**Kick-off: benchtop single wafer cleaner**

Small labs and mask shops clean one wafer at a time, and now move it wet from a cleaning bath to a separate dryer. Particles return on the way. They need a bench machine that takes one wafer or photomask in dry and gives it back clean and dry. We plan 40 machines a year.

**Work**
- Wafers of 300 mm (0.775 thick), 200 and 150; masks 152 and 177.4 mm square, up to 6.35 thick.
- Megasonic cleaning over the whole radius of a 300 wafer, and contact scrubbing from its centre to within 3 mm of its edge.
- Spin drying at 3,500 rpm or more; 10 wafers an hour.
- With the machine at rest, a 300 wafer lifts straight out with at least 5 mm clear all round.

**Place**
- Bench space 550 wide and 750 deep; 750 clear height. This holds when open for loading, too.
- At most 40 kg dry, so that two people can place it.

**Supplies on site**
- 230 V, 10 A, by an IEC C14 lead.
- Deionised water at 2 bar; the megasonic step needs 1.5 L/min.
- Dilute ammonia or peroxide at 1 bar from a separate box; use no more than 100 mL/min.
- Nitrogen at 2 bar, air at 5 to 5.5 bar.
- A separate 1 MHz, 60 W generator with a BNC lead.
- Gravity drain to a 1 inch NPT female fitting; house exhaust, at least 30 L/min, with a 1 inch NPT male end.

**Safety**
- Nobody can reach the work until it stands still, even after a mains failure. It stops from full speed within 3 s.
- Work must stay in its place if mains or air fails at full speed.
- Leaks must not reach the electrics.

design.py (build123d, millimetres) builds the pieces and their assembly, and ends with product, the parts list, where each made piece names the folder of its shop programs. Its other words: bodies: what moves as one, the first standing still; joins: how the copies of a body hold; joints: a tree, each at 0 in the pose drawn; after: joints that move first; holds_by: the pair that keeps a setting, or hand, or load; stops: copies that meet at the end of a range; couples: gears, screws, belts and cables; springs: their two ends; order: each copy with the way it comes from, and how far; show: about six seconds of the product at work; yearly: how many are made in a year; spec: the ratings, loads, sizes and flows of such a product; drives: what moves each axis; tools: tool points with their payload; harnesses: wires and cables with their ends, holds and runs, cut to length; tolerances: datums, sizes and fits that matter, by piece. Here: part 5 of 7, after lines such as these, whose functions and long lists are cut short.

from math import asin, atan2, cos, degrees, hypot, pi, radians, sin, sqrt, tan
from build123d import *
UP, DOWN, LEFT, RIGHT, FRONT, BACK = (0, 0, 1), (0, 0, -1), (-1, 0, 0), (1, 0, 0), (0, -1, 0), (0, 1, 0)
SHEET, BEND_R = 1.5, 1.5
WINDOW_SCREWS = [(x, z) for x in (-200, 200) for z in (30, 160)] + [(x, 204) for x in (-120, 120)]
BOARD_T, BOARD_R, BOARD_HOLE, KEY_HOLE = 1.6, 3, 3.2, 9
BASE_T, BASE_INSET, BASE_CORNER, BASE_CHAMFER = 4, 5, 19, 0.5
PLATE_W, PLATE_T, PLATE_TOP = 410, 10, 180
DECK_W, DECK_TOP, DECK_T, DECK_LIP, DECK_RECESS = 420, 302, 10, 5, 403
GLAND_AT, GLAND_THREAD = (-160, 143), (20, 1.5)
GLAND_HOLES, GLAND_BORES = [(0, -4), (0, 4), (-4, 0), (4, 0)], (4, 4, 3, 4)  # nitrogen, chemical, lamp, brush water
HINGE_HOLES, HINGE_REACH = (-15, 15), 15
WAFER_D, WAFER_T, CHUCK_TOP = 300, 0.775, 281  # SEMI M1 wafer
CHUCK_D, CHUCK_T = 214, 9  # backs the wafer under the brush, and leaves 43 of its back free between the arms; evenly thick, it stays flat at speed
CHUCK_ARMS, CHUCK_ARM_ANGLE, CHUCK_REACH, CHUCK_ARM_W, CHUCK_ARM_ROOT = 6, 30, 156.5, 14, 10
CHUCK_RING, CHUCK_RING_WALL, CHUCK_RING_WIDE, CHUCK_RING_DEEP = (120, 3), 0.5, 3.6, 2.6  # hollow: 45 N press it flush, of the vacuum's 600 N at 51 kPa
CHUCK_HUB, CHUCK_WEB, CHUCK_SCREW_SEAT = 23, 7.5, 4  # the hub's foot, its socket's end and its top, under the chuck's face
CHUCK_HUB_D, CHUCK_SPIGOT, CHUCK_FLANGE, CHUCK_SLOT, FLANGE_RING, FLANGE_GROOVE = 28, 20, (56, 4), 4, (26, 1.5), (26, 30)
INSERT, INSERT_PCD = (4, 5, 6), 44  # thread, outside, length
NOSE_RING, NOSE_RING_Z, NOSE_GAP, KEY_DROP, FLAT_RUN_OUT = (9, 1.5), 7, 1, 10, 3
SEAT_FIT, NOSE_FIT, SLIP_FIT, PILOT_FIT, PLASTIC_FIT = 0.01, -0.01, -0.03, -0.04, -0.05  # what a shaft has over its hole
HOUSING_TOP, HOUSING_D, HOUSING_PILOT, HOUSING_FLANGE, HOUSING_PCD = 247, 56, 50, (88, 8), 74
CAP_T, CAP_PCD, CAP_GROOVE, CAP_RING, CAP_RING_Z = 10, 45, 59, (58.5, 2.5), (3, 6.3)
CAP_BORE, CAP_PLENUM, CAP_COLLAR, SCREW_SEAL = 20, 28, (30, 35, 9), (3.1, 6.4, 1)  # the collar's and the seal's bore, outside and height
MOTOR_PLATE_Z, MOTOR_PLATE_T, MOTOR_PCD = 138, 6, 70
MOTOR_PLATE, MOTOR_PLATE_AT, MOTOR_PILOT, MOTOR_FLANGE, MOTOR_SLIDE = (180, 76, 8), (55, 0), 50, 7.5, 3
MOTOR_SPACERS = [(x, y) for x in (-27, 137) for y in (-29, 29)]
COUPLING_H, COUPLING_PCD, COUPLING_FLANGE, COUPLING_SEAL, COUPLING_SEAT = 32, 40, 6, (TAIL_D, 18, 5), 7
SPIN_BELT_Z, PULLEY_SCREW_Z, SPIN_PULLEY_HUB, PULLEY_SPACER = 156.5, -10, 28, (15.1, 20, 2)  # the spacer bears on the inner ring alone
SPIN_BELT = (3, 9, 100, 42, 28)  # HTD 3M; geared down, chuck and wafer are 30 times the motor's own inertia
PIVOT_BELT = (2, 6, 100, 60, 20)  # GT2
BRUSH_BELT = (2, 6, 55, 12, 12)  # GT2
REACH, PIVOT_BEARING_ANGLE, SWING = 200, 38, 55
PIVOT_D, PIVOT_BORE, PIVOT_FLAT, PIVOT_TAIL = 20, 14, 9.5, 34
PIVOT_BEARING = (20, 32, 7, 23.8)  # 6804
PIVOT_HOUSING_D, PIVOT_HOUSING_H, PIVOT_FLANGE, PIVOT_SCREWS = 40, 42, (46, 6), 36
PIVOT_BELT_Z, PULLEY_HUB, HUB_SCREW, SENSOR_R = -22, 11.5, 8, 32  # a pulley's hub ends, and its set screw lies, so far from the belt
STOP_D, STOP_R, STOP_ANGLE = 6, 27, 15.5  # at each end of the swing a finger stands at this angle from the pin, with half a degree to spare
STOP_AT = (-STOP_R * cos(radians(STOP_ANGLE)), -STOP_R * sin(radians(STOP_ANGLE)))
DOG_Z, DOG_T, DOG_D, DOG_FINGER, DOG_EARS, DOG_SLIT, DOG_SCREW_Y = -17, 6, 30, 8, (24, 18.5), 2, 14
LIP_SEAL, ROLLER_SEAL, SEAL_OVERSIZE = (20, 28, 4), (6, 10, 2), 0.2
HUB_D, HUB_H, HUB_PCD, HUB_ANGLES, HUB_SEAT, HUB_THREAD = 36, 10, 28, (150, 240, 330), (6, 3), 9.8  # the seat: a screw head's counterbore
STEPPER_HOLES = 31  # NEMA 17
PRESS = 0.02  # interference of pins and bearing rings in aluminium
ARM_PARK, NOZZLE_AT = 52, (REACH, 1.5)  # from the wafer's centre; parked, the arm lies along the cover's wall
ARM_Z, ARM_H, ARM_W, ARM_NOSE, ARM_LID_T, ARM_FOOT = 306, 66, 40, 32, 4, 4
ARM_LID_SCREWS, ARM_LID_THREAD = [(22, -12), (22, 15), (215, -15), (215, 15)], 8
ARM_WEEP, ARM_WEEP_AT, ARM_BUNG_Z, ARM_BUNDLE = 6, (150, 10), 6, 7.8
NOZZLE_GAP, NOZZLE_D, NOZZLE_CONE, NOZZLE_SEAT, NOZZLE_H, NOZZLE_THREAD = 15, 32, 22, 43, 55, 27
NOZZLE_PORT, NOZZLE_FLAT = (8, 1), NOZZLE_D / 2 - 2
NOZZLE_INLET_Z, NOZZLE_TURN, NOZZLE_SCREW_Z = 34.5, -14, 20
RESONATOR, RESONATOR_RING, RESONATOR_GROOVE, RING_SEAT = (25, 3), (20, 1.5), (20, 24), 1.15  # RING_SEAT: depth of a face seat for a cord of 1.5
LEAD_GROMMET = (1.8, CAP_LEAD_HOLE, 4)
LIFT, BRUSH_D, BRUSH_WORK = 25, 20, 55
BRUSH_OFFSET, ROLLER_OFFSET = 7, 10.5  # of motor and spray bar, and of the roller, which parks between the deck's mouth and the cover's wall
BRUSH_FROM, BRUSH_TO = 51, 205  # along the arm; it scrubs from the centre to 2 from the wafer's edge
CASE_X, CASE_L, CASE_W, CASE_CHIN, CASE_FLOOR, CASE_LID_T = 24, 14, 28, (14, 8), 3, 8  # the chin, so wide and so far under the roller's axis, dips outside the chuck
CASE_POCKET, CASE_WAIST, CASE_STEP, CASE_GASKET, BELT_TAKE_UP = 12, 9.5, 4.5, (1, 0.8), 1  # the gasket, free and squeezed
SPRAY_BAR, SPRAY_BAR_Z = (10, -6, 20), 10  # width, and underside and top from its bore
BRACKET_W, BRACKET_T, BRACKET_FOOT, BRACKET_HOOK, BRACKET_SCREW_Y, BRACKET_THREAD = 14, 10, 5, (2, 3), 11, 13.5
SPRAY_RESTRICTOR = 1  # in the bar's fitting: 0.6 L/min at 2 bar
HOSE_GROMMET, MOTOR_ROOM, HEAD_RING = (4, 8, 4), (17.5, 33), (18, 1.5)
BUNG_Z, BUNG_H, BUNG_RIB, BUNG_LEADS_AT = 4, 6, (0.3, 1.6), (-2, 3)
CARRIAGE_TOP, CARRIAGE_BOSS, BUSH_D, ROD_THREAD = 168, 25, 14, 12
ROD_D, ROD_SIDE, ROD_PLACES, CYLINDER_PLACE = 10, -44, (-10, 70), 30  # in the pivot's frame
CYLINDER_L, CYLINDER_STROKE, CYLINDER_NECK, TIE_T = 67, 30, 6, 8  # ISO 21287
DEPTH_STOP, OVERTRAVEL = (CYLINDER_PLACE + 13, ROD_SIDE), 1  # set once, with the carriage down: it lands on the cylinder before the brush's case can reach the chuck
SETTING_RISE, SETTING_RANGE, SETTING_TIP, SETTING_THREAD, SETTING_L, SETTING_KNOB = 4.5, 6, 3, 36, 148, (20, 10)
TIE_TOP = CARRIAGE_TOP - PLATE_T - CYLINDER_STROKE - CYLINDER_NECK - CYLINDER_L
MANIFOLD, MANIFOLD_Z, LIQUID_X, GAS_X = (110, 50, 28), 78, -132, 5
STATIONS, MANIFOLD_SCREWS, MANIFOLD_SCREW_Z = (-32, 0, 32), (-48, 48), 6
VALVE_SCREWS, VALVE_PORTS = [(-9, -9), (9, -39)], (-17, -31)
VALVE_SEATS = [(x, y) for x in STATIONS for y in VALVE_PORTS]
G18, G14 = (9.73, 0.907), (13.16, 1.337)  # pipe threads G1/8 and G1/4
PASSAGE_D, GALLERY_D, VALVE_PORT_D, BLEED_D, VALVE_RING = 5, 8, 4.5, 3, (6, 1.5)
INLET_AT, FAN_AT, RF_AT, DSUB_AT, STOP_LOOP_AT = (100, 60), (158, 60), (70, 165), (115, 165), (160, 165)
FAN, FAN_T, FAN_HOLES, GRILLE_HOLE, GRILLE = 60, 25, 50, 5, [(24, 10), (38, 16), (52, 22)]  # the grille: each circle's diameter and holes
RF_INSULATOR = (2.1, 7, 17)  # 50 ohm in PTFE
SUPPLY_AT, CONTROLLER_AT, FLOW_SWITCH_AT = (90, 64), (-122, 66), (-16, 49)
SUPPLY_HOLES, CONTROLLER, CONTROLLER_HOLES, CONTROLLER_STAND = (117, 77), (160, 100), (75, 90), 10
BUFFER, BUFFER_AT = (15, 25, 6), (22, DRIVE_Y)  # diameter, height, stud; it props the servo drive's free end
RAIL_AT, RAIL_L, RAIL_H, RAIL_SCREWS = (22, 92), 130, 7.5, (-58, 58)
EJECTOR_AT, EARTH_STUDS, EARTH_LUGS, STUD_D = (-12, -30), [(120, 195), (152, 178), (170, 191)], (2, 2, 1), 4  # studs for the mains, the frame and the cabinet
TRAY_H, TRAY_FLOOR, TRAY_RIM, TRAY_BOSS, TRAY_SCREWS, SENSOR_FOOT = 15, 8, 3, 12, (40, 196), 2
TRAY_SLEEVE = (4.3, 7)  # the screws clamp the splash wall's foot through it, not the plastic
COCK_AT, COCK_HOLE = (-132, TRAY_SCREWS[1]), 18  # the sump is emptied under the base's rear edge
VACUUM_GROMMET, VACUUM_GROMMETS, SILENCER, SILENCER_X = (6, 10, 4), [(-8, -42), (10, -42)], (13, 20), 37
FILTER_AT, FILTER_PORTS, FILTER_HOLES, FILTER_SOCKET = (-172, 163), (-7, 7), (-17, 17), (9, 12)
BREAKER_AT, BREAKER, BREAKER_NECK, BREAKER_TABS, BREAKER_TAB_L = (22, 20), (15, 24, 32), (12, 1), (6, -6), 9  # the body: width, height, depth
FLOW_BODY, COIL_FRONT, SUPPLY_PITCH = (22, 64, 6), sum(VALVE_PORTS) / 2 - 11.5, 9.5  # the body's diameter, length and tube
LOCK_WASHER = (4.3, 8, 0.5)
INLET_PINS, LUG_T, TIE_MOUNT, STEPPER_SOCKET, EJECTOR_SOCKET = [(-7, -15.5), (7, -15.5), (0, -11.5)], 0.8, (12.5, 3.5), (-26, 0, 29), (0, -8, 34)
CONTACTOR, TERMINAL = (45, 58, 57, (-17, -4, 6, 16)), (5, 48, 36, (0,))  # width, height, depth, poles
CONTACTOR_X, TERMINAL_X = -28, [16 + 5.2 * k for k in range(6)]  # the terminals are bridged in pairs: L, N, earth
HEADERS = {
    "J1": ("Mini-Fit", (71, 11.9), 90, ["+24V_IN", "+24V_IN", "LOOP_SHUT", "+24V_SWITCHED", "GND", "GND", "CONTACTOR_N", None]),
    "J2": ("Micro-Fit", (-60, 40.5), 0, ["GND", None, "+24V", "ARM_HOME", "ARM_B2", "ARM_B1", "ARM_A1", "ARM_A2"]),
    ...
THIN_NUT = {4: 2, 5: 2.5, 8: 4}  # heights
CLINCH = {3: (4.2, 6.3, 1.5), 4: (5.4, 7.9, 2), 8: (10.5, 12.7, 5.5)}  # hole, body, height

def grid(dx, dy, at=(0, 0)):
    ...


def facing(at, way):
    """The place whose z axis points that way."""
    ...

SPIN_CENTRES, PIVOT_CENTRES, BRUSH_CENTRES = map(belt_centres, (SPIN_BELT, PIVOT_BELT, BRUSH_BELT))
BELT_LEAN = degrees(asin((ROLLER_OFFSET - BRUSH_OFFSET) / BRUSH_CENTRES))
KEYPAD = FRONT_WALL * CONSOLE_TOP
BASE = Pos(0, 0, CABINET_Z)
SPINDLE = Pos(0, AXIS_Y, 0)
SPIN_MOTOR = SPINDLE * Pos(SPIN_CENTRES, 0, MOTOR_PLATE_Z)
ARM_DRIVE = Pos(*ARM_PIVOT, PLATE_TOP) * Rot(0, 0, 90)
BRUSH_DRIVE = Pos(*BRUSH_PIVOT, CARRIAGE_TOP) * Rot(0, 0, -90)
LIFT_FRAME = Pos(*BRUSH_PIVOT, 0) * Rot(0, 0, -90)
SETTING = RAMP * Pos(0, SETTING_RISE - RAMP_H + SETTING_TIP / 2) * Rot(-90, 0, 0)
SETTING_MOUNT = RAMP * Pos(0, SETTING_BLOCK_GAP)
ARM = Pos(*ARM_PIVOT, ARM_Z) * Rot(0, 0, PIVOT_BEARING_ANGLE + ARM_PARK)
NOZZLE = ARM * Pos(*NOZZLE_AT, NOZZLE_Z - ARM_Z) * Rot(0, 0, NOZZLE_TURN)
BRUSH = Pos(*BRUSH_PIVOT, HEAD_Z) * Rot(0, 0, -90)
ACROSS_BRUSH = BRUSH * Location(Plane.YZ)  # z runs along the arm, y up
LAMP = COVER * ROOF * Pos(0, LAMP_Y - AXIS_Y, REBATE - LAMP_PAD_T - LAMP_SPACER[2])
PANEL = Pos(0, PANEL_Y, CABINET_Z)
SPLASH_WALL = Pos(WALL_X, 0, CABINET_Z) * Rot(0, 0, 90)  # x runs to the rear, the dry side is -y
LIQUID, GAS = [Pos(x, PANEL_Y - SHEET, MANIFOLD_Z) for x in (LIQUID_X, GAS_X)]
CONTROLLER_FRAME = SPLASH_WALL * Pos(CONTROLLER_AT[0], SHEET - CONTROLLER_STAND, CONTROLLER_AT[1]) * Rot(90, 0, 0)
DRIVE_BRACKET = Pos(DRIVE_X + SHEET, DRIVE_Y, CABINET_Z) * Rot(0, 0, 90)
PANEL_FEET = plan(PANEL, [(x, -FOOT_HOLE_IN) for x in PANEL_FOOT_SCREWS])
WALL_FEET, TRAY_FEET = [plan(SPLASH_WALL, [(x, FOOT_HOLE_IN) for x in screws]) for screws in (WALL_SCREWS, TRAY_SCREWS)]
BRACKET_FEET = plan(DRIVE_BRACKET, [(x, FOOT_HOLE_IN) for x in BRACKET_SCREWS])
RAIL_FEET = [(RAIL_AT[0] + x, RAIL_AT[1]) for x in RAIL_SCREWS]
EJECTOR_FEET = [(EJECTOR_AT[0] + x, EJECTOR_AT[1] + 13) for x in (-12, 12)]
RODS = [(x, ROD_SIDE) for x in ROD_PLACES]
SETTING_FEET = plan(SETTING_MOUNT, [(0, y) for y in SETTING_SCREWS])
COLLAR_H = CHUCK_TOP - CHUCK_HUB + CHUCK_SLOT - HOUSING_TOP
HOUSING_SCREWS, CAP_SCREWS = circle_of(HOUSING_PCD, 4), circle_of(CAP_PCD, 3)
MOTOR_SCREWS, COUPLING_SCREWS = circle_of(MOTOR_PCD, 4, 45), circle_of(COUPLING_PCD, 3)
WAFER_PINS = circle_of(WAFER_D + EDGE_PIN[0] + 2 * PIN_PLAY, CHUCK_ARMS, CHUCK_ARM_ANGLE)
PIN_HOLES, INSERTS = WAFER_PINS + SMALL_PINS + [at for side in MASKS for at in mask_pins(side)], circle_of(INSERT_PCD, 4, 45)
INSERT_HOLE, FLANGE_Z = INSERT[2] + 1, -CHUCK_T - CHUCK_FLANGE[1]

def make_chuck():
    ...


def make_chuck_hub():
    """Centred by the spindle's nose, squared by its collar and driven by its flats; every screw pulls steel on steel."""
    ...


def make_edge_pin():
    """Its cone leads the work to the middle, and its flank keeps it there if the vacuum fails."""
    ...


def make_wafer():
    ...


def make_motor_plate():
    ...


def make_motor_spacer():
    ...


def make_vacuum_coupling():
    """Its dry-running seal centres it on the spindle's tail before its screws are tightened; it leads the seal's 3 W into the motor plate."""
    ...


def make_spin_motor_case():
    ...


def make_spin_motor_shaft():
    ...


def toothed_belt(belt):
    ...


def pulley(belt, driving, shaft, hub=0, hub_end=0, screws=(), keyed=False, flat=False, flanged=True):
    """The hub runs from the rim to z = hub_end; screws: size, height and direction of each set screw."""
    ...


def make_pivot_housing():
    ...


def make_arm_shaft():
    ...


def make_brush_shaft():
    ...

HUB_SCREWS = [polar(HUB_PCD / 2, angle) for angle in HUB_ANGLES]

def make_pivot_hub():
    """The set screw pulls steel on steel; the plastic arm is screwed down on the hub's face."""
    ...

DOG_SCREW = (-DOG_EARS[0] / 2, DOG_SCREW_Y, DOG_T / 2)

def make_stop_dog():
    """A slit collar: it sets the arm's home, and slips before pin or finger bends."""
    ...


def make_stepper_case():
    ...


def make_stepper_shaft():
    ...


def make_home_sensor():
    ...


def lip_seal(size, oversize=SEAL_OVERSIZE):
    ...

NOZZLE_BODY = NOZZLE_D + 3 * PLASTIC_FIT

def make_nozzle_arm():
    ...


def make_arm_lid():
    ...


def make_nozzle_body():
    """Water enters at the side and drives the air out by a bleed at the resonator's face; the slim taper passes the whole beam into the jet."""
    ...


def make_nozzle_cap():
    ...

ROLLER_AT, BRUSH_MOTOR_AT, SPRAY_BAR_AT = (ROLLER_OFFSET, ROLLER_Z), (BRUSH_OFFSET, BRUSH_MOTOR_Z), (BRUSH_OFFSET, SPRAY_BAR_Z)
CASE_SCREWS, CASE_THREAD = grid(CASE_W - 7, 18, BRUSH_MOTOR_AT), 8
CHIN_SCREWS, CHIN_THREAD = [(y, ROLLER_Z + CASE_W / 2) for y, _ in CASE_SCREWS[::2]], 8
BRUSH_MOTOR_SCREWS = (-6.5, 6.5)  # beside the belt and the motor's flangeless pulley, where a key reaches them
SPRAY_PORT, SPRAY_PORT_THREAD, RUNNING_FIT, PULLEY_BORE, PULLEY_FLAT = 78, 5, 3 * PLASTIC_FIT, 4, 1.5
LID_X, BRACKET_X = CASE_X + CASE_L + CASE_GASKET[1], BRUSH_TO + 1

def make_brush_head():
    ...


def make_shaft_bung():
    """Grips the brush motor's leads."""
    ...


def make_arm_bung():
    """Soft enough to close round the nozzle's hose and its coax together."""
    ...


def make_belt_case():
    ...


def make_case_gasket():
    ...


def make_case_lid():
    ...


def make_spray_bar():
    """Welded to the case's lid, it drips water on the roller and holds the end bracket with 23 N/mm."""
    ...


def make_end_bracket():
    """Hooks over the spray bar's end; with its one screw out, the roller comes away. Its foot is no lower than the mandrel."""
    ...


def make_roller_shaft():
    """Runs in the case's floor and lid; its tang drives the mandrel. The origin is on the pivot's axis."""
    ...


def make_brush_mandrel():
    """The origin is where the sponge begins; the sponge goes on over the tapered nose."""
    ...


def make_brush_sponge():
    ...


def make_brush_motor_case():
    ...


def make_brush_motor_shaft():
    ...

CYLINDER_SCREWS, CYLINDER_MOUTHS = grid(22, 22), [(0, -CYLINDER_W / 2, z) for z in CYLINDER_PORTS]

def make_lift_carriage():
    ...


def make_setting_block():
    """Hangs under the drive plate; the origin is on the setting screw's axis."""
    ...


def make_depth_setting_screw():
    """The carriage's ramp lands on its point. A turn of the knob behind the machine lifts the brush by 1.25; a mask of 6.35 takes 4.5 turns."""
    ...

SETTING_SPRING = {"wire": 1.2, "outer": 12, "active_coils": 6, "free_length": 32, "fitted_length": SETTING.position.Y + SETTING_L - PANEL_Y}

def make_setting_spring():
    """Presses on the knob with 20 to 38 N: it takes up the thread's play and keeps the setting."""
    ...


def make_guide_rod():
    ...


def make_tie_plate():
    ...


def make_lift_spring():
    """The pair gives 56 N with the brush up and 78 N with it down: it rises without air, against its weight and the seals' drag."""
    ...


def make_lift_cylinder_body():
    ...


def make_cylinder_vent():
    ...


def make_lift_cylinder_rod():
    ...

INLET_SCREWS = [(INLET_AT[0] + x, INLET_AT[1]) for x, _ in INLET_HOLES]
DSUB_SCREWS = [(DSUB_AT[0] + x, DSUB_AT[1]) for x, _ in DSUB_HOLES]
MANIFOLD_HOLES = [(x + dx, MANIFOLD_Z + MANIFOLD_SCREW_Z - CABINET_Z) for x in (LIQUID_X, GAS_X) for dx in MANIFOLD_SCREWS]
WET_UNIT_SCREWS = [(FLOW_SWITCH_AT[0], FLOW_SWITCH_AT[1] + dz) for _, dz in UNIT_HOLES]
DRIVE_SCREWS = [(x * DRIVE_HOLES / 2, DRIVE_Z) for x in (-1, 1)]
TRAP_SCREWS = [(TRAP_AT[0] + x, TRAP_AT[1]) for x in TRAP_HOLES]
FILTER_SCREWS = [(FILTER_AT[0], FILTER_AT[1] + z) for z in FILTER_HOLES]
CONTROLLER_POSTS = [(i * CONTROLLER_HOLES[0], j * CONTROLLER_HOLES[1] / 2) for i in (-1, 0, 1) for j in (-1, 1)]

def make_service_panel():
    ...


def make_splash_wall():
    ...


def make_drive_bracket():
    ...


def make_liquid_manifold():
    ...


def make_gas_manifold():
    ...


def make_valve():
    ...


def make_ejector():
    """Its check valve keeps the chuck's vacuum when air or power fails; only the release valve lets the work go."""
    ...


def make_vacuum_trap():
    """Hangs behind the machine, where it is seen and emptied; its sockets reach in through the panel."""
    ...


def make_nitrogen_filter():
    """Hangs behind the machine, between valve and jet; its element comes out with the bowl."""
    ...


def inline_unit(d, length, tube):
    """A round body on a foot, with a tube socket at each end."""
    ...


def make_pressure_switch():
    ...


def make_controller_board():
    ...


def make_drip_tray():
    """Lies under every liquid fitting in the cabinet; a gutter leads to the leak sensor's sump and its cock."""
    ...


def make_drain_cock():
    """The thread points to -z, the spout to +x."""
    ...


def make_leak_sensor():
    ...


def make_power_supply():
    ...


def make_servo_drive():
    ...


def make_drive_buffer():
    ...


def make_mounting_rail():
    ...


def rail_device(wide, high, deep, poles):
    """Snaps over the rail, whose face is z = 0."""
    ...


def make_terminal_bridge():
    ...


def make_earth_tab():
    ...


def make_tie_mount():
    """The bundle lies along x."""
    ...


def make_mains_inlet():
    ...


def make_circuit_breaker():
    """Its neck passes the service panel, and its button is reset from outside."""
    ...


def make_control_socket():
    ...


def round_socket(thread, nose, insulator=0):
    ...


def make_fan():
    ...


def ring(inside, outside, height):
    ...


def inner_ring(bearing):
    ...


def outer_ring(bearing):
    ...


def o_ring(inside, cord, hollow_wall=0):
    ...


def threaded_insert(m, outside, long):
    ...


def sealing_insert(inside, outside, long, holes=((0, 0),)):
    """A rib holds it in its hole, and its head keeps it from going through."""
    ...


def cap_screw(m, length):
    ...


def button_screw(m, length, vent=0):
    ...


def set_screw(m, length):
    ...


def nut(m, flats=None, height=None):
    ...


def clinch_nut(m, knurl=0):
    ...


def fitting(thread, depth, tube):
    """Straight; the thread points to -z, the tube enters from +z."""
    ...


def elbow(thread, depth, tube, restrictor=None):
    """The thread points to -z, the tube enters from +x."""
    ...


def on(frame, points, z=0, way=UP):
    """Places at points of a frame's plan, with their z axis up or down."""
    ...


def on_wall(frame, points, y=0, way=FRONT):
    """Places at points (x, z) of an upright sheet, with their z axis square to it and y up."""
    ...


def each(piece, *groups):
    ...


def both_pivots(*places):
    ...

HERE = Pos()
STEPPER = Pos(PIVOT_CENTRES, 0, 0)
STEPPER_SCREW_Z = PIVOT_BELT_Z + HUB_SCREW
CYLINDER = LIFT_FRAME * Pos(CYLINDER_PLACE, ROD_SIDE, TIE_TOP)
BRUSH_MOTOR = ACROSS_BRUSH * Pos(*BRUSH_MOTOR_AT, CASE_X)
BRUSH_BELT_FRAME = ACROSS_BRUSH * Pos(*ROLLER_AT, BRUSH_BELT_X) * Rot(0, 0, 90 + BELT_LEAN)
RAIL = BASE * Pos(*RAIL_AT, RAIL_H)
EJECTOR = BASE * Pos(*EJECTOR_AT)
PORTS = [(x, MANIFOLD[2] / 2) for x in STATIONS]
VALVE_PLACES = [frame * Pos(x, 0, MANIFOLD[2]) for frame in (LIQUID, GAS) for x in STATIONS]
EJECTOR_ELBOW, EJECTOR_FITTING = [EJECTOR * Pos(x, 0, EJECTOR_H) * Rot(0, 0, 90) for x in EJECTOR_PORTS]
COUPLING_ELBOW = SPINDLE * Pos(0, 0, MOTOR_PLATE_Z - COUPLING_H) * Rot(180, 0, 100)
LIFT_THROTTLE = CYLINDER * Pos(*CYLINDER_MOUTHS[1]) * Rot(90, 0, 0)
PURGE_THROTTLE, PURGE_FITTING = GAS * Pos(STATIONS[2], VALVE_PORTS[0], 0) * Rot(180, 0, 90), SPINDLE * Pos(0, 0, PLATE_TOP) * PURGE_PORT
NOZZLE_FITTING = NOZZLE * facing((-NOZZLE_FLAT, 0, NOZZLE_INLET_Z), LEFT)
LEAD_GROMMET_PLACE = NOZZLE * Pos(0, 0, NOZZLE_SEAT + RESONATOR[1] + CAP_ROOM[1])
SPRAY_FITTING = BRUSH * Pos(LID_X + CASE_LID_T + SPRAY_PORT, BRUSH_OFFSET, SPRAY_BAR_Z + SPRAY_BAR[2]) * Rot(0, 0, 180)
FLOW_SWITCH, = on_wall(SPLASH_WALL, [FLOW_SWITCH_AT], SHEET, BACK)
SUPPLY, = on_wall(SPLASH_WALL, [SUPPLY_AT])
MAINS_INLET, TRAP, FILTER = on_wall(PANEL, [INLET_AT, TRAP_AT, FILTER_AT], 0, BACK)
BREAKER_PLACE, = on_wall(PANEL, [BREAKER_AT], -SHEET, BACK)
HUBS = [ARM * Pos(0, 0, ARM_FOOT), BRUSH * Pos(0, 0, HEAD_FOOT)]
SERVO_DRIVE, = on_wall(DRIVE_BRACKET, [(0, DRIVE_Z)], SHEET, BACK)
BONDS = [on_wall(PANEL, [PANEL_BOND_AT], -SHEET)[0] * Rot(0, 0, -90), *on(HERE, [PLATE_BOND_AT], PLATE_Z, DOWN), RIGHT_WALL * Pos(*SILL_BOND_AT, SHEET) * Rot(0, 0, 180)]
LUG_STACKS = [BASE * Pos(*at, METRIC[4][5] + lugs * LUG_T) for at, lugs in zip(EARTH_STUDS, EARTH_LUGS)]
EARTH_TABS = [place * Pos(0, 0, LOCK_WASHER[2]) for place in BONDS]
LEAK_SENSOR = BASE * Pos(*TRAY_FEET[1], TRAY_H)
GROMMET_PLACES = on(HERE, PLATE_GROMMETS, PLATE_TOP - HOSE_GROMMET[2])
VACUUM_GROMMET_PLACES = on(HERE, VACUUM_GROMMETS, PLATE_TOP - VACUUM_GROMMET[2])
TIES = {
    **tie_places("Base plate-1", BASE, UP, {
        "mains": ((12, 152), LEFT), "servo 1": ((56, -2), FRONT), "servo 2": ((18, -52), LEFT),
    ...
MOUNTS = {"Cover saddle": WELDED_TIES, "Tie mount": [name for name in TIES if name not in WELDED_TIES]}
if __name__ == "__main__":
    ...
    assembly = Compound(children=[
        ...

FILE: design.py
        *each(ring(*SCREW_SEAL), on(SPINDLE, CAP_SCREWS, HOUSING_TOP + CAP_T)),  # Sealing washer
        *each(cap_screw(3, 16), on(SPINDLE, CAP_SCREWS, HOUSING_TOP + CAP_T + SCREW_SEAL[2])),  # Labyrinth screw
        SPINDLE * Pos(0, 0, HOUSING_TOP + sum(CAP_RING_Z) / 2) * o_ring(*CAP_RING),  # Labyrinth O-ring-1
        PURGE_FITTING * fitting(5, 4, 4),  # Purge fitting-1
        SPINDLE * Pos(0, 0, CHUCK_TOP) * make_chuck(),  # Chuck-1
        SPINDLE * Pos(0, 0, CHUCK_TOP) * make_chuck_hub(),  # Chuck hub-1
        *each(threaded_insert(*INSERT), on(SPINDLE, INSERTS, CHUCK_TOP - CHUCK_T, DOWN)),  # Chuck insert
        *each(button_screw(4, 10), on(SPINDLE, INSERTS, CHUCK_TOP + FLANGE_Z, DOWN)),  # Chuck hub screw
        SPINDLE * Pos(0, 0, CHUCK_TOP - CHUCK_T - RING_SEAT / 2) * o_ring(*FLANGE_RING),  # Chuck hub O-ring-1
        SPINDLE * Pos(0, 0, HOUSING_TOP + COLLAR_H + NOSE_RING_Z) * o_ring(*NOSE_RING),  # Nose O-ring-1
        SPINDLE * Pos(0, 0, CHUCK_TOP - CHUCK_SCREW_SEAT) * button_screw(5, 12, vent=2),  # Chuck screw-1
        SPINDLE * Pos(0, 0, CHUCK_TOP - CHUCK_RING_DEEP / 2) * o_ring(*CHUCK_RING, CHUCK_RING_WALL),  # Chuck O-ring-1
        *each(make_edge_pin(), on(SPINDLE, WAFER_PINS, CHUCK_TOP)),  # Edge pin
        SPINDLE * Pos(0, 0, CHUCK_TOP) * Rot(0, 0, CHUCK_ARM_ANGLE) * make_wafer(),  # Wafer-1
        SPINDLE * Pos(0, 0, MOTOR_PLATE_Z) * make_motor_plate(),  # Motor plate-1
        *each(make_motor_spacer(), on(SPINDLE, MOTOR_SPACERS, MOTOR_PLATE_Z + MOTOR_PLATE_T)),  # Motor spacer
        *each(cap_screw(5, 40), on(SPINDLE, MOTOR_SPACERS, MOTOR_PLATE_Z, DOWN)),  # Motor plate screw
        SPIN_MOTOR * make_spin_motor_case(),  # Spin motor case-1
        SPIN_MOTOR * make_spin_motor_shaft(),  # Spin motor shaft-1
        *each(cap_screw(5, 20), on(SPIN_MOTOR, MOTOR_SCREWS, -MOTOR_FLANGE, DOWN)),  # Spin motor screw
        *each(ring(5.3, 10, 1), on(SPIN_MOTOR, MOTOR_SCREWS, MOTOR_PLATE_T)),  # Spin motor washer
        *each(nut(5), on(SPIN_MOTOR, MOTOR_SCREWS, MOTOR_PLATE_T + 1)),  # Spin motor nut
        SPINDLE * Pos(SPIN_CENTRES, 0, SPIN_BELT_Z) * pulley(SPIN_BELT, True, 14, SPIN_PULLEY_HUB, -13.5, [(4, PULLEY_SCREW_Z, BACK)], keyed=True),  # Spin motor pulley-1
        SPINDLE * facing((SPIN_CENTRES, 13, SPIN_BELT_Z + PULLEY_SCREW_Z), BACK) * set_screw(4, 6),  # Spin pulley set screw-1
        SPINDLE * Pos(0, 0, SPIN_BELT_Z) * toothed_belt(SPIN_BELT),  # Spin belt-1
        SPINDLE * Pos(0, 0, MOTOR_PLATE_Z) * make_vacuum_coupling(),  # Vacuum coupling-1
        SPINDLE * Pos(0, 0, MOTOR_PLATE_Z - COUPLING_SEAT) * lip_seal(COUPLING_SEAL, 2 * PRESS),  # Coupling seal-1
        *each(cap_screw(4, 12), on(SPINDLE, COUPLING_SCREWS, MOTOR_PLATE_Z - COUPLING_FLANGE, DOWN)),  # Coupling screw

        *each(make_pivot_housing(), both_pivots(HERE)),  # Pivot housing
        *each(cap_screw(4, 12), both_pivots(*on(HERE, grid(PIVOT_SCREWS, PIVOT_SCREWS), PIVOT_FLANGE[1]))),  # Pivot housing screw
        *each(inner_ring(PIVOT_BEARING), both_pivots(Pos(0, 0, PIVOT_HOUSING_H - PIVOT_BEARING[2]), Pos(0, 0, -PLATE_T))),  # Pivot bearing inner
        *each(outer_ring(PIVOT_BEARING), both_pivots(Pos(0, 0, PIVOT_HOUSING_H - PIVOT_BEARING[2]), Pos(0, 0, -PLATE_T))),  # Pivot bearing outer
        *each(ring(PIVOT_D + 0.2, 23.6, 1), both_pivots(Pos(0, 0, -PLATE_T - 1))),  # Pivot shim
        *each(pulley(PIVOT_BELT, False, PIVOT_D, 32, -PULLEY_HUB, [(4, -HUB_SCREW, LEFT)]), both_pivots(Pos(0, 0, PIVOT_BELT_Z))),  # Pivot pulley
        *each(set_screw(4, 6), both_pivots(facing((-PIVOT_FLAT - 6, 0, PIVOT_BELT_Z - HUB_SCREW), LEFT))),  # Pivot set screw
        *each(make_stop_dog(), both_pivots(Pos(0, 0, DOG_Z))),  # Stop dog
        *each(cap_screw(3, 20), both_pivots(Pos(0, 0, DOG_Z) * facing(DOG_SCREW, LEFT))),  # Dog clamp screw
        *each(ring(0, STOP_D, 16), both_pivots(Pos(*STOP_AT, DOG_Z))),  # Stop pin
        *each(make_home_sensor(), both_pivots(Pos(-SENSOR_R, 0, -PLATE_T))),  # Home sensor
        *each(nut(8, height=THIN_NUT[8]), both_pivots(Pos(-SENSOR_R, 0, 0))),  # Sensor nut
        *each(make_stepper_case(), both_pivots(STEPPER)),  # Stepper case
        *each(make_stepper_shaft(), both_pivots(STEPPER)),  # Stepper shaft
        *each(ring(3.2, 7, 0.5), both_pivots(*on(STEPPER, grid(STEPPER_HOLES, STEPPER_HOLES), -PLATE_T, DOWN))),  # Stepper washer
        *each(cap_screw(3, 14), both_pivots(*on(STEPPER, grid(STEPPER_HOLES, STEPPER_HOLES), -PLATE_T - 0.5, DOWN))),  # Stepper screw
        *each(pulley(PIVOT_BELT, True, 5, 16, PULLEY_HUB, [(3, HUB_SCREW, RIGHT)]), both_pivots(STEPPER * Pos(0, 0, PIVOT_BELT_Z))),  # Stepper pulley
        *each(set_screw(3, 5), both_pivots(STEPPER * facing((7, 0, STEPPER_SCREW_Z), RIGHT))),  # Stepper set screw
        *each(toothed_belt(PIVOT_BELT), both_pivots(Pos(0, 0, PIVOT_BELT_Z))),  # Pivot belt

        ARM_DRIVE * make_arm_shaft(),  # Arm shaft-1
        ARM * Pos(0, 0, ARM_BUNG_Z) * make_arm_bung(),  # Arm bung-1
        ARM * make_nozzle_arm(),  # Nozzle arm-1
        *each(make_pivot_hub(), HUBS),  # Pivot hub
        *each(cap_screw(3, 16), *[on(hub, HUB_SCREWS, HUB_SEAT[1], DOWN) for hub in HUBS]),  # Hub screw
        *each(set_screw(5, 10), [hub * facing((-PIVOT_FLAT - 10, 0, HUB_H / 2), LEFT) for hub in HUBS]),  # Hub set screw
        ARM * Pos(0, 0, ARM_H) * make_arm_lid(),  # Arm lid-1
        *each(button_screw(3, 10), on(ARM, ARM_LID_SCREWS, ARM_H + ARM_LID_T)),  # Arm lid screw
        NOZZLE * make_nozzle_body(),  # Nozzle body-1
        ARM * facing((REACH + NOZZLE_BODY / 2 + 10, NOZZLE_AT[1], NOZZLE_SCREW_Z), RIGHT) * set_screw(5, 10),  # Nozzle set screw-1
        NOZZLE * Pos(0, 0, NOZZLE_SEAT - RING_SEAT / 2) * o_ring(*RESONATOR_RING),  # Resonator O-ring-1
        NOZZLE * Pos(0, 0, NOZZLE_SEAT) * ring(0, *RESONATOR),  # Resonator-1
        NOZZLE * Pos(0, 0, NOZZLE_SEAT + RESONATOR[1]) * ring(0, 18, 2),  # Piezo disc-1
        NOZZLE * Pos(0, 0, NOZZLE_SEAT + RESONATOR[1]) * make_nozzle_cap(),  # Nozzle cap-1
        LEAD_GROMMET_PLACE * sealing_insert(*LEAD_GROMMET),  # Lead grommet-1
        NOZZLE_FITTING * fitting(NOZZLE_PORT[0], 5, 6),  # Nozzle fitting-1

        BRUSH_DRIVE * make_brush_shaft(),  # Brush shaft-1
        BRUSH * Pos(0, 0, BUNG_Z) * make_shaft_bung(),  # Shaft bung-1
        BRUSH * make_brush_head(),  # Brush head-1
        ACROSS_BRUSH * Pos(0, 0, CASE_X) * make_belt_case(),  # Belt case-1
        ACROSS_BRUSH * Pos(0, 0, LID_X - sum(CASE_GASKET) / 2) * make_case_gasket(),  # Case gasket-1
        ACROSS_BRUSH * Pos(0, 0, LID_X) * make_case_lid(),  # Case lid-1
        ACROSS_BRUSH * Pos(*ROLLER_AT, LID_X) * lip_seal(ROLLER_SEAL),  # Roller seal-1
        BRUSH_MOTOR * Pos(0, 0, -RING_SEAT / 2) * o_ring(*HEAD_RING),  # Head O-ring-1
        *each(sealing_insert(*HOSE_GROMMET), GROMMET_PLACES),  # Hose grommet
        *each(cap_screw(3, 30), on(ACROSS_BRUSH, CASE_SCREWS, LID_X + CASE_LID_T)),  # Case screw
        *each(cap_screw(3, 16), on(ACROSS_BRUSH, CHIN_SCREWS, LID_X + CASE_LID_T)),  # Lower case screw
        BRUSH_MOTOR * make_brush_motor_case(),  # Brush motor case-1
        BRUSH_MOTOR * Rot(0, 0, 90 + BELT_LEAN) * make_brush_motor_shaft(),  # Brush motor shaft-1
        *each(cap_screw(2, 6), on(BRUSH_MOTOR, [(x, 0) for x in BRUSH_MOTOR_SCREWS], CASE_FLOOR)),  # Brush motor screw
        BRUSH_BELT_FRAME * Pos(BRUSH_CENTRES, 0, 0) * pulley(BRUSH_BELT, True, 3 + PLASTIC_FIT, flat=True, flanged=False),  # Brush motor pulley-1
        BRUSH_BELT_FRAME * pulley(BRUSH_BELT, False, PULLEY_BORE, flat=True),  # Roller pulley-1
        BRUSH_BELT_FRAME * toothed_belt(BRUSH_BELT),  # Brush belt-1
        ACROSS_BRUSH * Pos(*ROLLER_AT) * Rot(0, 0, 90 + BELT_LEAN) * make_roller_shaft(),  # Roller shaft-1
        ACROSS_BRUSH * Pos(*ROLLER_AT, BRUSH_FROM) * Rot(0, 0, 90 + BELT_LEAN) * make_brush_mandrel(),  # Brush mandrel-1
        ACROSS_BRUSH * Pos(*ROLLER_AT, BRUSH_FROM) * make_brush_sponge(),  # Brush sponge-1
        ACROSS_BRUSH * Pos(*SPRAY_BAR_AT, LID_X + CASE_LID_T) * make_spray_bar(),  # Spray bar-1
        SPRAY_FITTING * elbow(5, 4, 4, SPRAY_RESTRICTOR),  # Spray bar fitting-1
        ACROSS_BRUSH * Pos(*SPRAY_BAR_AT, BRACKET_X + BRACKET_HOOK[0]) * set_screw(5, 12),  # Spray bar plug-1
        ACROSS_BRUSH * Pos(0, 0, BRACKET_X) * make_end_bracket(),  # End bracket-1
        ACROSS_BRUSH * Pos(BRUSH_OFFSET, SPRAY_BAR_Z + BRACKET_SCREW_Y, BRACKET_X + BRACKET_T) * cap_screw(4, 20),  # Bracket screw-1
        BRUSH_DRIVE * make_lift_carriage(),  # Lift carriage-1
        *each(ring(ROD_D, BUSH_D + PRESS, CARRIAGE_BOSS), on(BRUSH_DRIVE, RODS, -CARRIAGE_BOSS)),  # Guide bush
        *each(make_guide_rod(), on(LIFT_FRAME, RODS, TIE_TOP)),  # Guide rod
        *each(cap_screw(5, 20), on(LIFT_FRAME, RODS, PLATE_TOP)),  # Guide rod screw
        *each(make_lift_spring(), on(LIFT_FRAME, RODS, TIE_TOP)),  # Lift spring
        CYLINDER * make_tie_plate(),  # Tie plate-1
        *each(button_screw(5, 16), on(LIFT_FRAME, RODS, TIE_TOP - TIE_T, DOWN), on(CYLINDER, CYLINDER_SCREWS, -TIE_T, DOWN)),  # Tie plate screw
        CYLINDER * make_lift_cylinder_body(),  # Lift cylinder body-1
        CYLINDER * Pos(0, 0, CYLINDER_STROKE) * make_lift_cylinder_rod(),  # Lift cylinder rod-1
        BRUSH_DRIVE * Pos(CYLINDER_PLACE, ROD_SIDE, 0) * cap_screw(6, 20),  # Piston rod screw-1
        LIFT_THROTTLE * elbow(5, 4, 4),  # Lift throttle-1
        CYLINDER * Pos(*CYLINDER_MOUTHS[0]) * Rot(90, 0, 0) * make_cylinder_vent(),  # Cylinder vent-1
        BRUSH_DRIVE * Pos(*DEPTH_STOP, TIE_TOP + CYLINDER_L + LIFT + OVERTRAVEL + 25 - CARRIAGE_TOP) * set_screw(5, 25),  # Depth stop screw-1
        BRUSH_DRIVE * Pos(*DEPTH_STOP) * nut(5, height=THIN_NUT[5]),  # Depth stop lock nut-1
        SETTING_MOUNT * make_setting_block(),  # Setting block-1
        *each(cap_screw(5, 20), on(HERE, SETTING_FEET, PLATE_TOP)),  # Setting block screw
        SETTING * make_depth_setting_screw(),  # Depth setting screw-1
        SETTING * Pos(0, 0, SETTING_L - SETTING_SPRING["fitted_length"]) * make_setting_spring(),  # Setting spring-1

        PANEL * make_service_panel(),  # Service panel-1
        *each(clinch_nut(4), on_wall(PANEL, WINDOW_SCREWS, -SHEET), on(BASE, PANEL_FEET, SHEET)),  # Panel nut
        *each(button_screw(4, 10), on(BASE, PANEL_FEET, -BASE_T, DOWN)),  # Panel foot screw
        LIQUID * make_liquid_manifold(),  # Liquid manifold-1
        GAS * make_gas_manifold(),  # Gas manifold-1
        *each(button_screw(4, 10), on_wall(PANEL, MANIFOLD_HOLES, 0, BACK)),  # Manifold screw
        *each(set_screw(G18[0], 6), [frame * facing((-MANIFOLD[0] / 2, VALVE_PORTS[0], MANIFOLD[2] / 2), LEFT) for frame in (LIQUID, GAS)]),  # Manifold plug
        *each(o_ring(*VALVE_RING), *[on(frame, VALVE_SEATS, MANIFOLD[2] - RING_SEAT / 2) for frame in (LIQUID, GAS)]),  # Port O-ring
        *each(make_valve(), VALVE_PLACES[:3]),  # Liquid valve
        *each(make_valve(), VALVE_PLACES[3:]),  # Gas valve
        *each(cap_screw(3, 12), *[on(frame * Pos(x, 0, 0), VALVE_SCREWS, MANIFOLD[2] + 5) for frame in (LIQUID, GAS) for x in STATIONS]),  # Valve screw
        *each(fitting(G14[0], 8, 8), on_wall(LIQUID, PORTS[::2], 0, BACK)),  # Liquid inlet
        *each(fitting(G14[0], 8, 8), on_wall(GAS, PORTS[::2], 0, BACK)),  # Gas inlet
        *each(fitting(G18[0], 6, 6), on_wall(LIQUID, PORTS[:1], -MANIFOLD[1])),  # Water outlet
        *each(fitting(G18[0], 6, 4), on_wall(LIQUID, PORTS[1:], -MANIFOLD[1])),  # Liquid outlet
        *each(fitting(G18[0], 6, 6), on_wall(GAS, PORTS[:1], -MANIFOLD[1])),  # Air outlet
        *each(fitting(G18[0], 6, 4), on_wall(GAS, PORTS[1:], -MANIFOLD[1])),  # Gas outlet
        PURGE_THROTTLE * elbow(5, 4, 4),  # Purge throttle-1
        GAS * facing((MANIFOLD[0] / 2, VALVE_PORTS[0], MANIFOLD[2] / 2), RIGHT) * make_pressure_switch(),  # Purge pressure switch-1
        MAINS_INLET * make_mains_inlet(),  # Mains inlet-1
        *each(button_screw(3, 8), on_wall(PANEL, INLET_SCREWS, 3, BACK)),  # Inlet screw
        *each(nut(3), on_wall(PANEL, INLET_SCREWS, -SHEET)),  # Socket nut
        BREAKER_PLACE * make_circuit_breaker(),  # Circuit breaker-1
        *each(nut(BREAKER_NECK[0], 14, 3), on_wall(PANEL, [BREAKER_AT], 0, BACK)),  # Breaker nut
        FILTER * make_nitrogen_filter(),  # Nitrogen filter-1
        *each(button_screw(4, 8), on_wall(PANEL, FILTER_SCREWS, -SHEET)),  # Filter screw
        *each(make_control_socket(), on_wall(PANEL, [DSUB_AT], -SHEET, BACK)),  # Generator socket
        *each(button_screw(3, 6), on_wall(PANEL, DSUB_SCREWS, 0, BACK)),  # Socket screw
        *each(round_socket(12.7, 9.6, RF_INSULATOR[1]), on_wall(PANEL, [RF_AT], 0, BACK)),  # RF socket
        *each(ring(*RF_INSULATOR), on_wall(PANEL, [RF_AT], -10, BACK)),  # RF insulator
        *each(ring(0, RF_INSULATOR[0], 22), on_wall(PANEL, [RF_AT], -10, BACK)),  # RF contact
        *each(nut(12.7, 16, 2.5), on_wall(PANEL, [RF_AT], -SHEET)),  # RF socket nut
        *each(round_socket(16, 12), on_wall(PANEL, [STOP_LOOP_AT], 0, BACK)),  # Stop loop socket
        *each(nut(16, 19, 3), on_wall(PANEL, [STOP_LOOP_AT], -SHEET)),  # Stop loop nut
        *each(make_fan(), on_wall(PANEL, [FAN_AT], -SHEET)),  # Fan
        *each(cap_screw(4, 30), on_wall(PANEL, grid(FAN_HOLES, FAN_HOLES, FAN_AT), 0, BACK)),  # Fan screw
        *each(nut(4), on_wall(PANEL, grid(FAN_HOLES, FAN_HOLES, FAN_AT), -SHEET - FAN_T)),  # Fan nut

        SPLASH_WALL * make_splash_wall(),  # Splash wall-1
        *each(button_screw(4, 6), on(BASE, WALL_FEET + BRACKET_FEET, SHEET), on(BASE, RAIL_FEET, 1)),  # Base screw
        *each(button_screw(4, 8), on(BASE, EJECTOR_FEET, 3)),  # Ejector screw
        SUPPLY * make_power_supply(),  # Power supply-1
        *each(button_screw(3, 5), on_wall(SPLASH_WALL, grid(*SUPPLY_HOLES, SUPPLY_AT), SHEET, BACK)),  # Supply screw
        CONTROLLER_FRAME * make_controller_board(),  # Controller board-1
        *each(ring(3, CLINCH[3][0], CONTROLLER_STAND), on(CONTROLLER_FRAME, CONTROLLER_POSTS, -CONTROLLER_STAND)),  # Controller standoff
        *each(button_screw(3, 6), on(CONTROLLER_FRAME, CONTROLLER_POSTS, BOARD_T)),  # Controller screw
        FLOW_SWITCH * inline_unit(*FLOW_BODY),  # Flow switch-1
        *each(clinch_nut(3), on_wall(SPLASH_WALL, WET_UNIT_SCREWS)),  # Wall nut
        *each(button_screw(3, 8), on_wall(SPLASH_WALL, WET_UNIT_SCREWS, SHEET + 3, BACK)),  # Wall screw
        DRIVE_BRACKET * make_drive_bracket(),  # Drive bracket-1
        SERVO_DRIVE * make_servo_drive(),  # Servo drive-1
        BASE * Pos(*BUFFER_AT, THIN_NUT[4]) * make_drive_buffer(),  # Drive buffer-1
        BASE * Pos(*BUFFER_AT) * nut(4, height=THIN_NUT[4]),  # Buffer lock nut-1
        *each(clinch_nut(4), on_wall(DRIVE_BRACKET, DRIVE_SCREWS)),  # Drive nut
        *each(button_screw(4, 10), on_wall(DRIVE_BRACKET, DRIVE_SCREWS, SHEET + 4, BACK)),  # Drive screw
        BASE * Pos(*RAIL_AT) * make_mounting_rail(),  # DIN rail-1
        RAIL * Pos(CONTACTOR_X, 0) * rail_device(*CONTACTOR),  # Contactor-1
        *each(rail_device(*TERMINAL), [RAIL * Pos(x, 0) for x in TERMINAL_X]),  # Terminal
        *each(make_terminal_bridge(), [RAIL * Pos(x, 0, TERMINAL[2]) for x in TERMINAL_X[::2]]),  # Terminal bridge
        EJECTOR * make_ejector(),  # Vacuum ejector-1
        EJECTOR_ELBOW * elbow(G18[0], 6, 6),  # Ejector elbow-1
        EJECTOR_FITTING * fitting(G18[0], 6, 6),  # Ejector fitting-1
        *each(sealing_insert(*VACUUM_GROMMET), VACUUM_GROMMET_PLACES),  # Vacuum grommet
        TRAP * make_vacuum_trap(),  # Vacuum trap-1
        *each(button_screw(4, 8), on_wall(PANEL, TRAP_SCREWS, -SHEET)),  # Trap screw
        COUPLING_ELBOW * elbow(G18[0], 6, 6),  # Coupling elbow-1
        BASE * make_drip_tray(),  # Drip tray-1
        *each(ring(*TRAY_SLEEVE, TRAY_H - SHEET), on(BASE, TRAY_FEET, SHEET)),  # Tray sleeve
        LEAK_SENSOR * make_leak_sensor(),  # Leak sensor-1
        LEAK_SENSOR * Pos(0, 0, SENSOR_FOOT) * button_screw(4, 25),  # Leak sensor screw-1
        BASE * Pos(*TRAY_FEET[0], TRAY_H) * cap_screw(4, 20),  # Tray screw-1
        BASE * Pos(*COCK_AT) * Rot(180, 0, -90) * make_drain_cock(),  # Drain cock-1
        *each(ring(0, STUD_D, 16), on(BASE, EARTH_STUDS, -BASE_T)),  # Earth stud
        *each(ring(0, STUD_D, 10), [place * Pos(0, 0, -SHEET) for place in BONDS[::2]]),  # Bonding stud
        *each(ring(*LOCK_WASHER), LUG_STACKS, BONDS),  # Earth lock washer
        *each(make_earth_tab(), EARTH_TABS),  # Earth tab
        *each(nut(4), on(BASE, EARTH_STUDS), [place * Pos(0, 0, LOCK_WASHER[2]) for place in LUG_STACKS], [place * Pos(0, 0, LUG_T) for place in EARTH_TABS[::2]]),  # Earth nut
        EARTH_TABS[1] * Pos(0, 0, LUG_T) * button_screw(4, 10),  # Earth screw-1
        *each(make_tie_mount(), [TIES[name][1] for name in MOUNTS["Tie mount"]]),  # Tie mount
        *each(make_tie_mount(), [TIES[name][1] for name in MOUNTS["Cover saddle"]]),  # Cover saddle
    ])


# The product
def thread(male, d, pitch, start, end):
    return {"male": male, "d": d, "pitch": pitch, "from": list(start), "to": list(end)}


def axial(male, d, pitch, z0, z1, at=((0, 0),)):
    return [thread(male, d, pitch, (x, y, z0), (x, y, z1)) for x, y in at]


def made(material, finish, *names, **words):
    return {name: {"folder": name.lower().replace(" ", "_"), "material": material, "finish": finish, **words} for name in names}


def standard(size, *names, **words):
    return {name: {"bought": size, "material": "stainless steel 316", "finish": "stainless steel", **words} for name in names}


def unit(name, sold_as, material, finish, grams, **words):
    return {name: {"bought": sold_as, "material": material, "finish": finish, "grams": grams, **words}}


def copies(name, last, first=1):
    return [f"{name}-{k}" for k in range(first, last + 1)]


def one(*names):
    return [f"{name}-1" for name in names]


def put(names, way=UP, travel=40, **words):
    return {"put": [names] if isinstance(names, str) else names, "from": list(way), "travel": travel, **words}


def group(name, first, *steps):
    return {"group": name, "steps": [{"put": [first]}, *steps]}


def looped(belt):
    return {"put": [belt], "in_place": "wound"}  # an endless belt is laid slack round its pulleys before motor or lid is screwed down


def joined(how, host, *names):
    return [[name, host, how] for name in names]


def bond(k, fastener, *path):
    return [{"put": [copy], "path": list(path)} for copy in (f"Earth lock washer-{k + len(EARTH_STUDS)}", f"Earth tab-{k}", fastener)]


def mount(name):
    return next(f"{piece}-{names.index(name) + 1}" for piece, names in MOUNTS.items() if name in names)


def mounts_on(*hosts):
    return [mount(name) for name, (host, _) in TIES.items() if host in hosts]


def fix_mounts(*hosts):
    return [put(mount(name), heading(place, UP), 10) for name, (host, place) in TIES.items() if host in hosts]


def point(frame, *at):
    return list((frame * Pos(*at)).position)


def heading(frame, way):
    return list((frame * Pos(*way)).position - frame.position)


def fit(d, z, size, **words):
    """A round face about the piece's z axis."""
    return {"at": [0, d / 2, z], "size": size, **words}


def drawing(datums, *features):
    return {"general": "ISO 2768-mK", "datums": datums, "features": list(features)}


def pivot_fixed(k):
    """What stands still of pivot k (1 nozzle arm, 2 brush)."""
    return [*[f"{name}-{k}" for name in ("Pivot housing", "Home sensor", "Sensor nut", "Stepper case", "Pivot belt", "Stop pin")],
            *copies("Pivot housing screw", 4 * k, 4 * k - 3), *copies("Stepper screw", 4 * k, 4 * k - 3), *copies("Stepper washer", 4 * k, 4 * k - 3),
            *copies("Pivot bearing outer", 2 * k, 2 * k - 1)]


def pivot_turning(k):
    return [*[f"{name}-{k}" for name in ("Pivot shim", "Pivot pulley", "Pivot set screw", "Stop dog", "Dog clamp screw", "Pivot hub", "Hub set screw")],
            *copies("Hub screw", 3 * k, 3 * k - 2), *copies("Pivot bearing inner", 2 * k, 2 * k - 1)]


def pivot_rotor(k):
    return [f"{name}-{k}" for name in ("Stepper shaft", "Stepper pulley", "Stepper set screw")]


def bearing(name, k):
    return [f"{name} bearing inner-{k}", f"{name} bearing outer-{k}"]


def pivot_steps(k, shaft, frame):
    return [group(f"pivot {k}", f"Pivot housing-{k}", put(bearing("Pivot", 2 * k - 1)), put(bearing("Pivot", 2 * k), DOWN), put(shaft, UP, 90)),
            put(f"Stop pin-{k}", DOWN), put(f"Home sensor-{k}"), put(f"Sensor nut-{k}"),
            put(f"@pivot {k}"), put(copies("Pivot housing screw", 4 * k, 4 * k - 3), UP, 60),
            put([f"Stepper case-{k}", f"Stepper shaft-{k}"]), *[put(copies(name, 4 * k, 4 * k - 3), DOWN) for name in ("Stepper washer", "Stepper screw")],
            put(f"Pivot shim-{k}", DOWN), put(f"Stop dog-{k}", DOWN), put(f"Dog clamp screw-{k}", heading(frame, LEFT), 25),
            put(f"Pivot pulley-{k}", DOWN), put(f"Pivot set screw-{k}", heading(frame, LEFT), 10),
            put(f"Stepper pulley-{k}", DOWN), put(f"Stepper set screw-{k}", heading(frame, RIGHT), 10), looped(f"Pivot belt-{k}")]


POLISHED, NATURAL, BEIGE, WHITE = "polished stainless steel", "#c9c7b4 plastic", "#d8cfb8 plastic", "white plastic"
HARD = "stainless steel 420"  # hardened: what is clinched must be harder than the sheet
SERVO = "AC servo motor 60 flange, 0.4 kW, high inertia 0.56 kg cm2, 6500 rpm at most, with encoder"
STEPPER_MOTOR = "hybrid stepper motor NEMA 17, 34 long, with socket, 0.26 N m, 1.3 A"
GUARD_LOCK = "solenoid guard lock 24 V 6 W, locked by its spring, 1000 N, with a contact for the shot bolt and an auxiliary release by key"
GEAR_MOTOR, AIR_CYLINDER = "planetary gear motor 16 mm, 24 V, 400 rpm, 0.035 N m", "compact air cylinder 20 x 30, inside thread M6, with reed switch"
TORQUE_HINGE, LCD, BNC = "torque hinge 50 x 50, 2 N m, tapped M5", "character LCD module 1602, 16 x 2, 80 x 36, 5 V", "BNC bulkhead socket, 50 ohm"
ALONG_ARM, ALONG_BRUSH = heading(ARM, RIGHT), heading(BRUSH, RIGHT)
KEYPAD_UP, KEYPAD_DOWN, LAMP_DOWN = heading(KEYPAD, UP), heading(KEYPAD, DOWN), heading(LAMP, DOWN)
LEAF_HOLES = [(x, -HINGE_REACH) for x in HINGE_HOLES]
M5_PORT, G18_PORT, G14_PORT = axial(True, 5, 0.8, 0, -4), axial(True, *G18, 0, -6), axial(True, *G14, 0, -8)


# Wiring and hoses
def header(ref, **words):
    return {"board": "Controller board-1", "ref": ref, **words}


def end(copy, by, frame, at, out, row=None, **words):
    return {"on": copy, "by": by, "at": point(frame, *at), "out": heading(frame, out), **({"row": heading(frame, row)} if row else {}), **words}


def ties(d, *names):
    """Cable ties round a bundle of that diameter."""
    return {name: {"tie": mount(name), "at": point(TIES[name][1], 0, 0, TIE_MOUNT[1] + d / 2), "along": heading(TIES[name][1], RIGHT)} for name in names}


def grommet(k, name="grommet", piece="Hose grommet", places=GROMMET_PLACES):
    return {name: {"by": f"{piece}-{k}", "at": point(places[k - 1], 0, 0, HOSE_GROMMET[2] / 2), "along": list(UP)}}


def breakout(at, along):
    return {"at": list(at), "along": list(along)}


def stripped(body, frame, at, along):
    return {"by": "strip", "body": body, **breakout(point(frame, *at), heading(frame, along))}


def leads(ref, to, size, amps, **pins):
    """Wires from a header of the controller, by colour and pin, to a unit's pins 1, 2 and so on."""
    return [[HEADERS[ref][3][pin - 1], f"{ref}.{pin}", f"{to}.{k}", f"{size} {colour}", amps] for k, (colour, pin) in enumerate(pins.items(), 1)]


def harness(name, after, ends, holds, runs, wires=(), cables=()):
    return {"name": name, "after": after, "ends": ends, "holds": holds, "runs": runs, "wires": list(wires), "cables": list(cables)}


def dressed(*via):
    return {"via": list(via), "dressed": True}


def covered(cover, *via):
    return {"via": list(via), "cover": cover}


def hose(name, after, stuff, d, source, sink, holds, *via):
    return harness(name, after, {"in": source, "out": sink}, holds, [["in", *via, "out"]],
                   cables=[{"kind": f"{stuff} hose", "colour": "white" if stuff == "PFA" else "blue", "d": d, "from": "in", "to": "out"}])


def straight_port(copy, frame, tube):
    return end(copy, "fitting", frame, (0, 0, 2 * tube + 7), UP)


def elbow_port(copy, frame, tube):
    return end(copy, "fitting", frame, (2 * tube + 8, 0, tube + 5), RIGHT)


def outlet_port(copy, manifold_frame, station, tube):
    return straight_port(copy, on_wall(manifold_frame, PORTS, -MANIFOLD[1])[station], tube)


def inline_port(copy, frame, size, side):
    return end(copy, "fitting", frame, (side * size[1] / 2, 0, size[0] / 2 + 1), (side, 0, 0))


def filter_port(k):
    return end("Nitrogen filter-1", "fitting", FILTER, (0, FILTER_PORTS[k], -FILTER_SOCKET[1]), DOWN)


def gland(k):
    return {"gland": {"by": "Deck gland-1", "at": point(Pos(*GLAND_AT, DECK_TOP), *GLAND_HOLES[k], 13), "along": list(UP)}}


def clamp(copy, device, x, pole, side):
    """A screw terminal of a device on the rail, at its front (-1) or rear (1)."""
    _, high, deep, poles = device
    return end(copy, "ferrule", RAIL, (x + poles[pole], side * high / 2, deep / 2), (0, side, 0))


def terminal(k, side):
    return clamp(f"Terminal-{k}", TERMINAL, TERMINAL_X[k - 1], 0, side)


def contactor(pole, side):
    return clamp("Contactor-1", CONTACTOR, CONTACTOR_X, ("coil", "24 V", "N", "L").index(pole), side)


def breaker_tab(k):
    return end("Circuit breaker-1", "spade 6.3", BREAKER_PLACE, (0, BREAKER_TABS[k], -BREAKER[2] - BREAKER_TAB_L), DOWN)


def supply_terminal(k):
    """From below: L, N, earth, minus twice, plus twice."""
    return end("Power supply-1", "ferrule", SUPPLY, (79, SUPPLY_PITCH * (k - 4), 16), RIGHT)
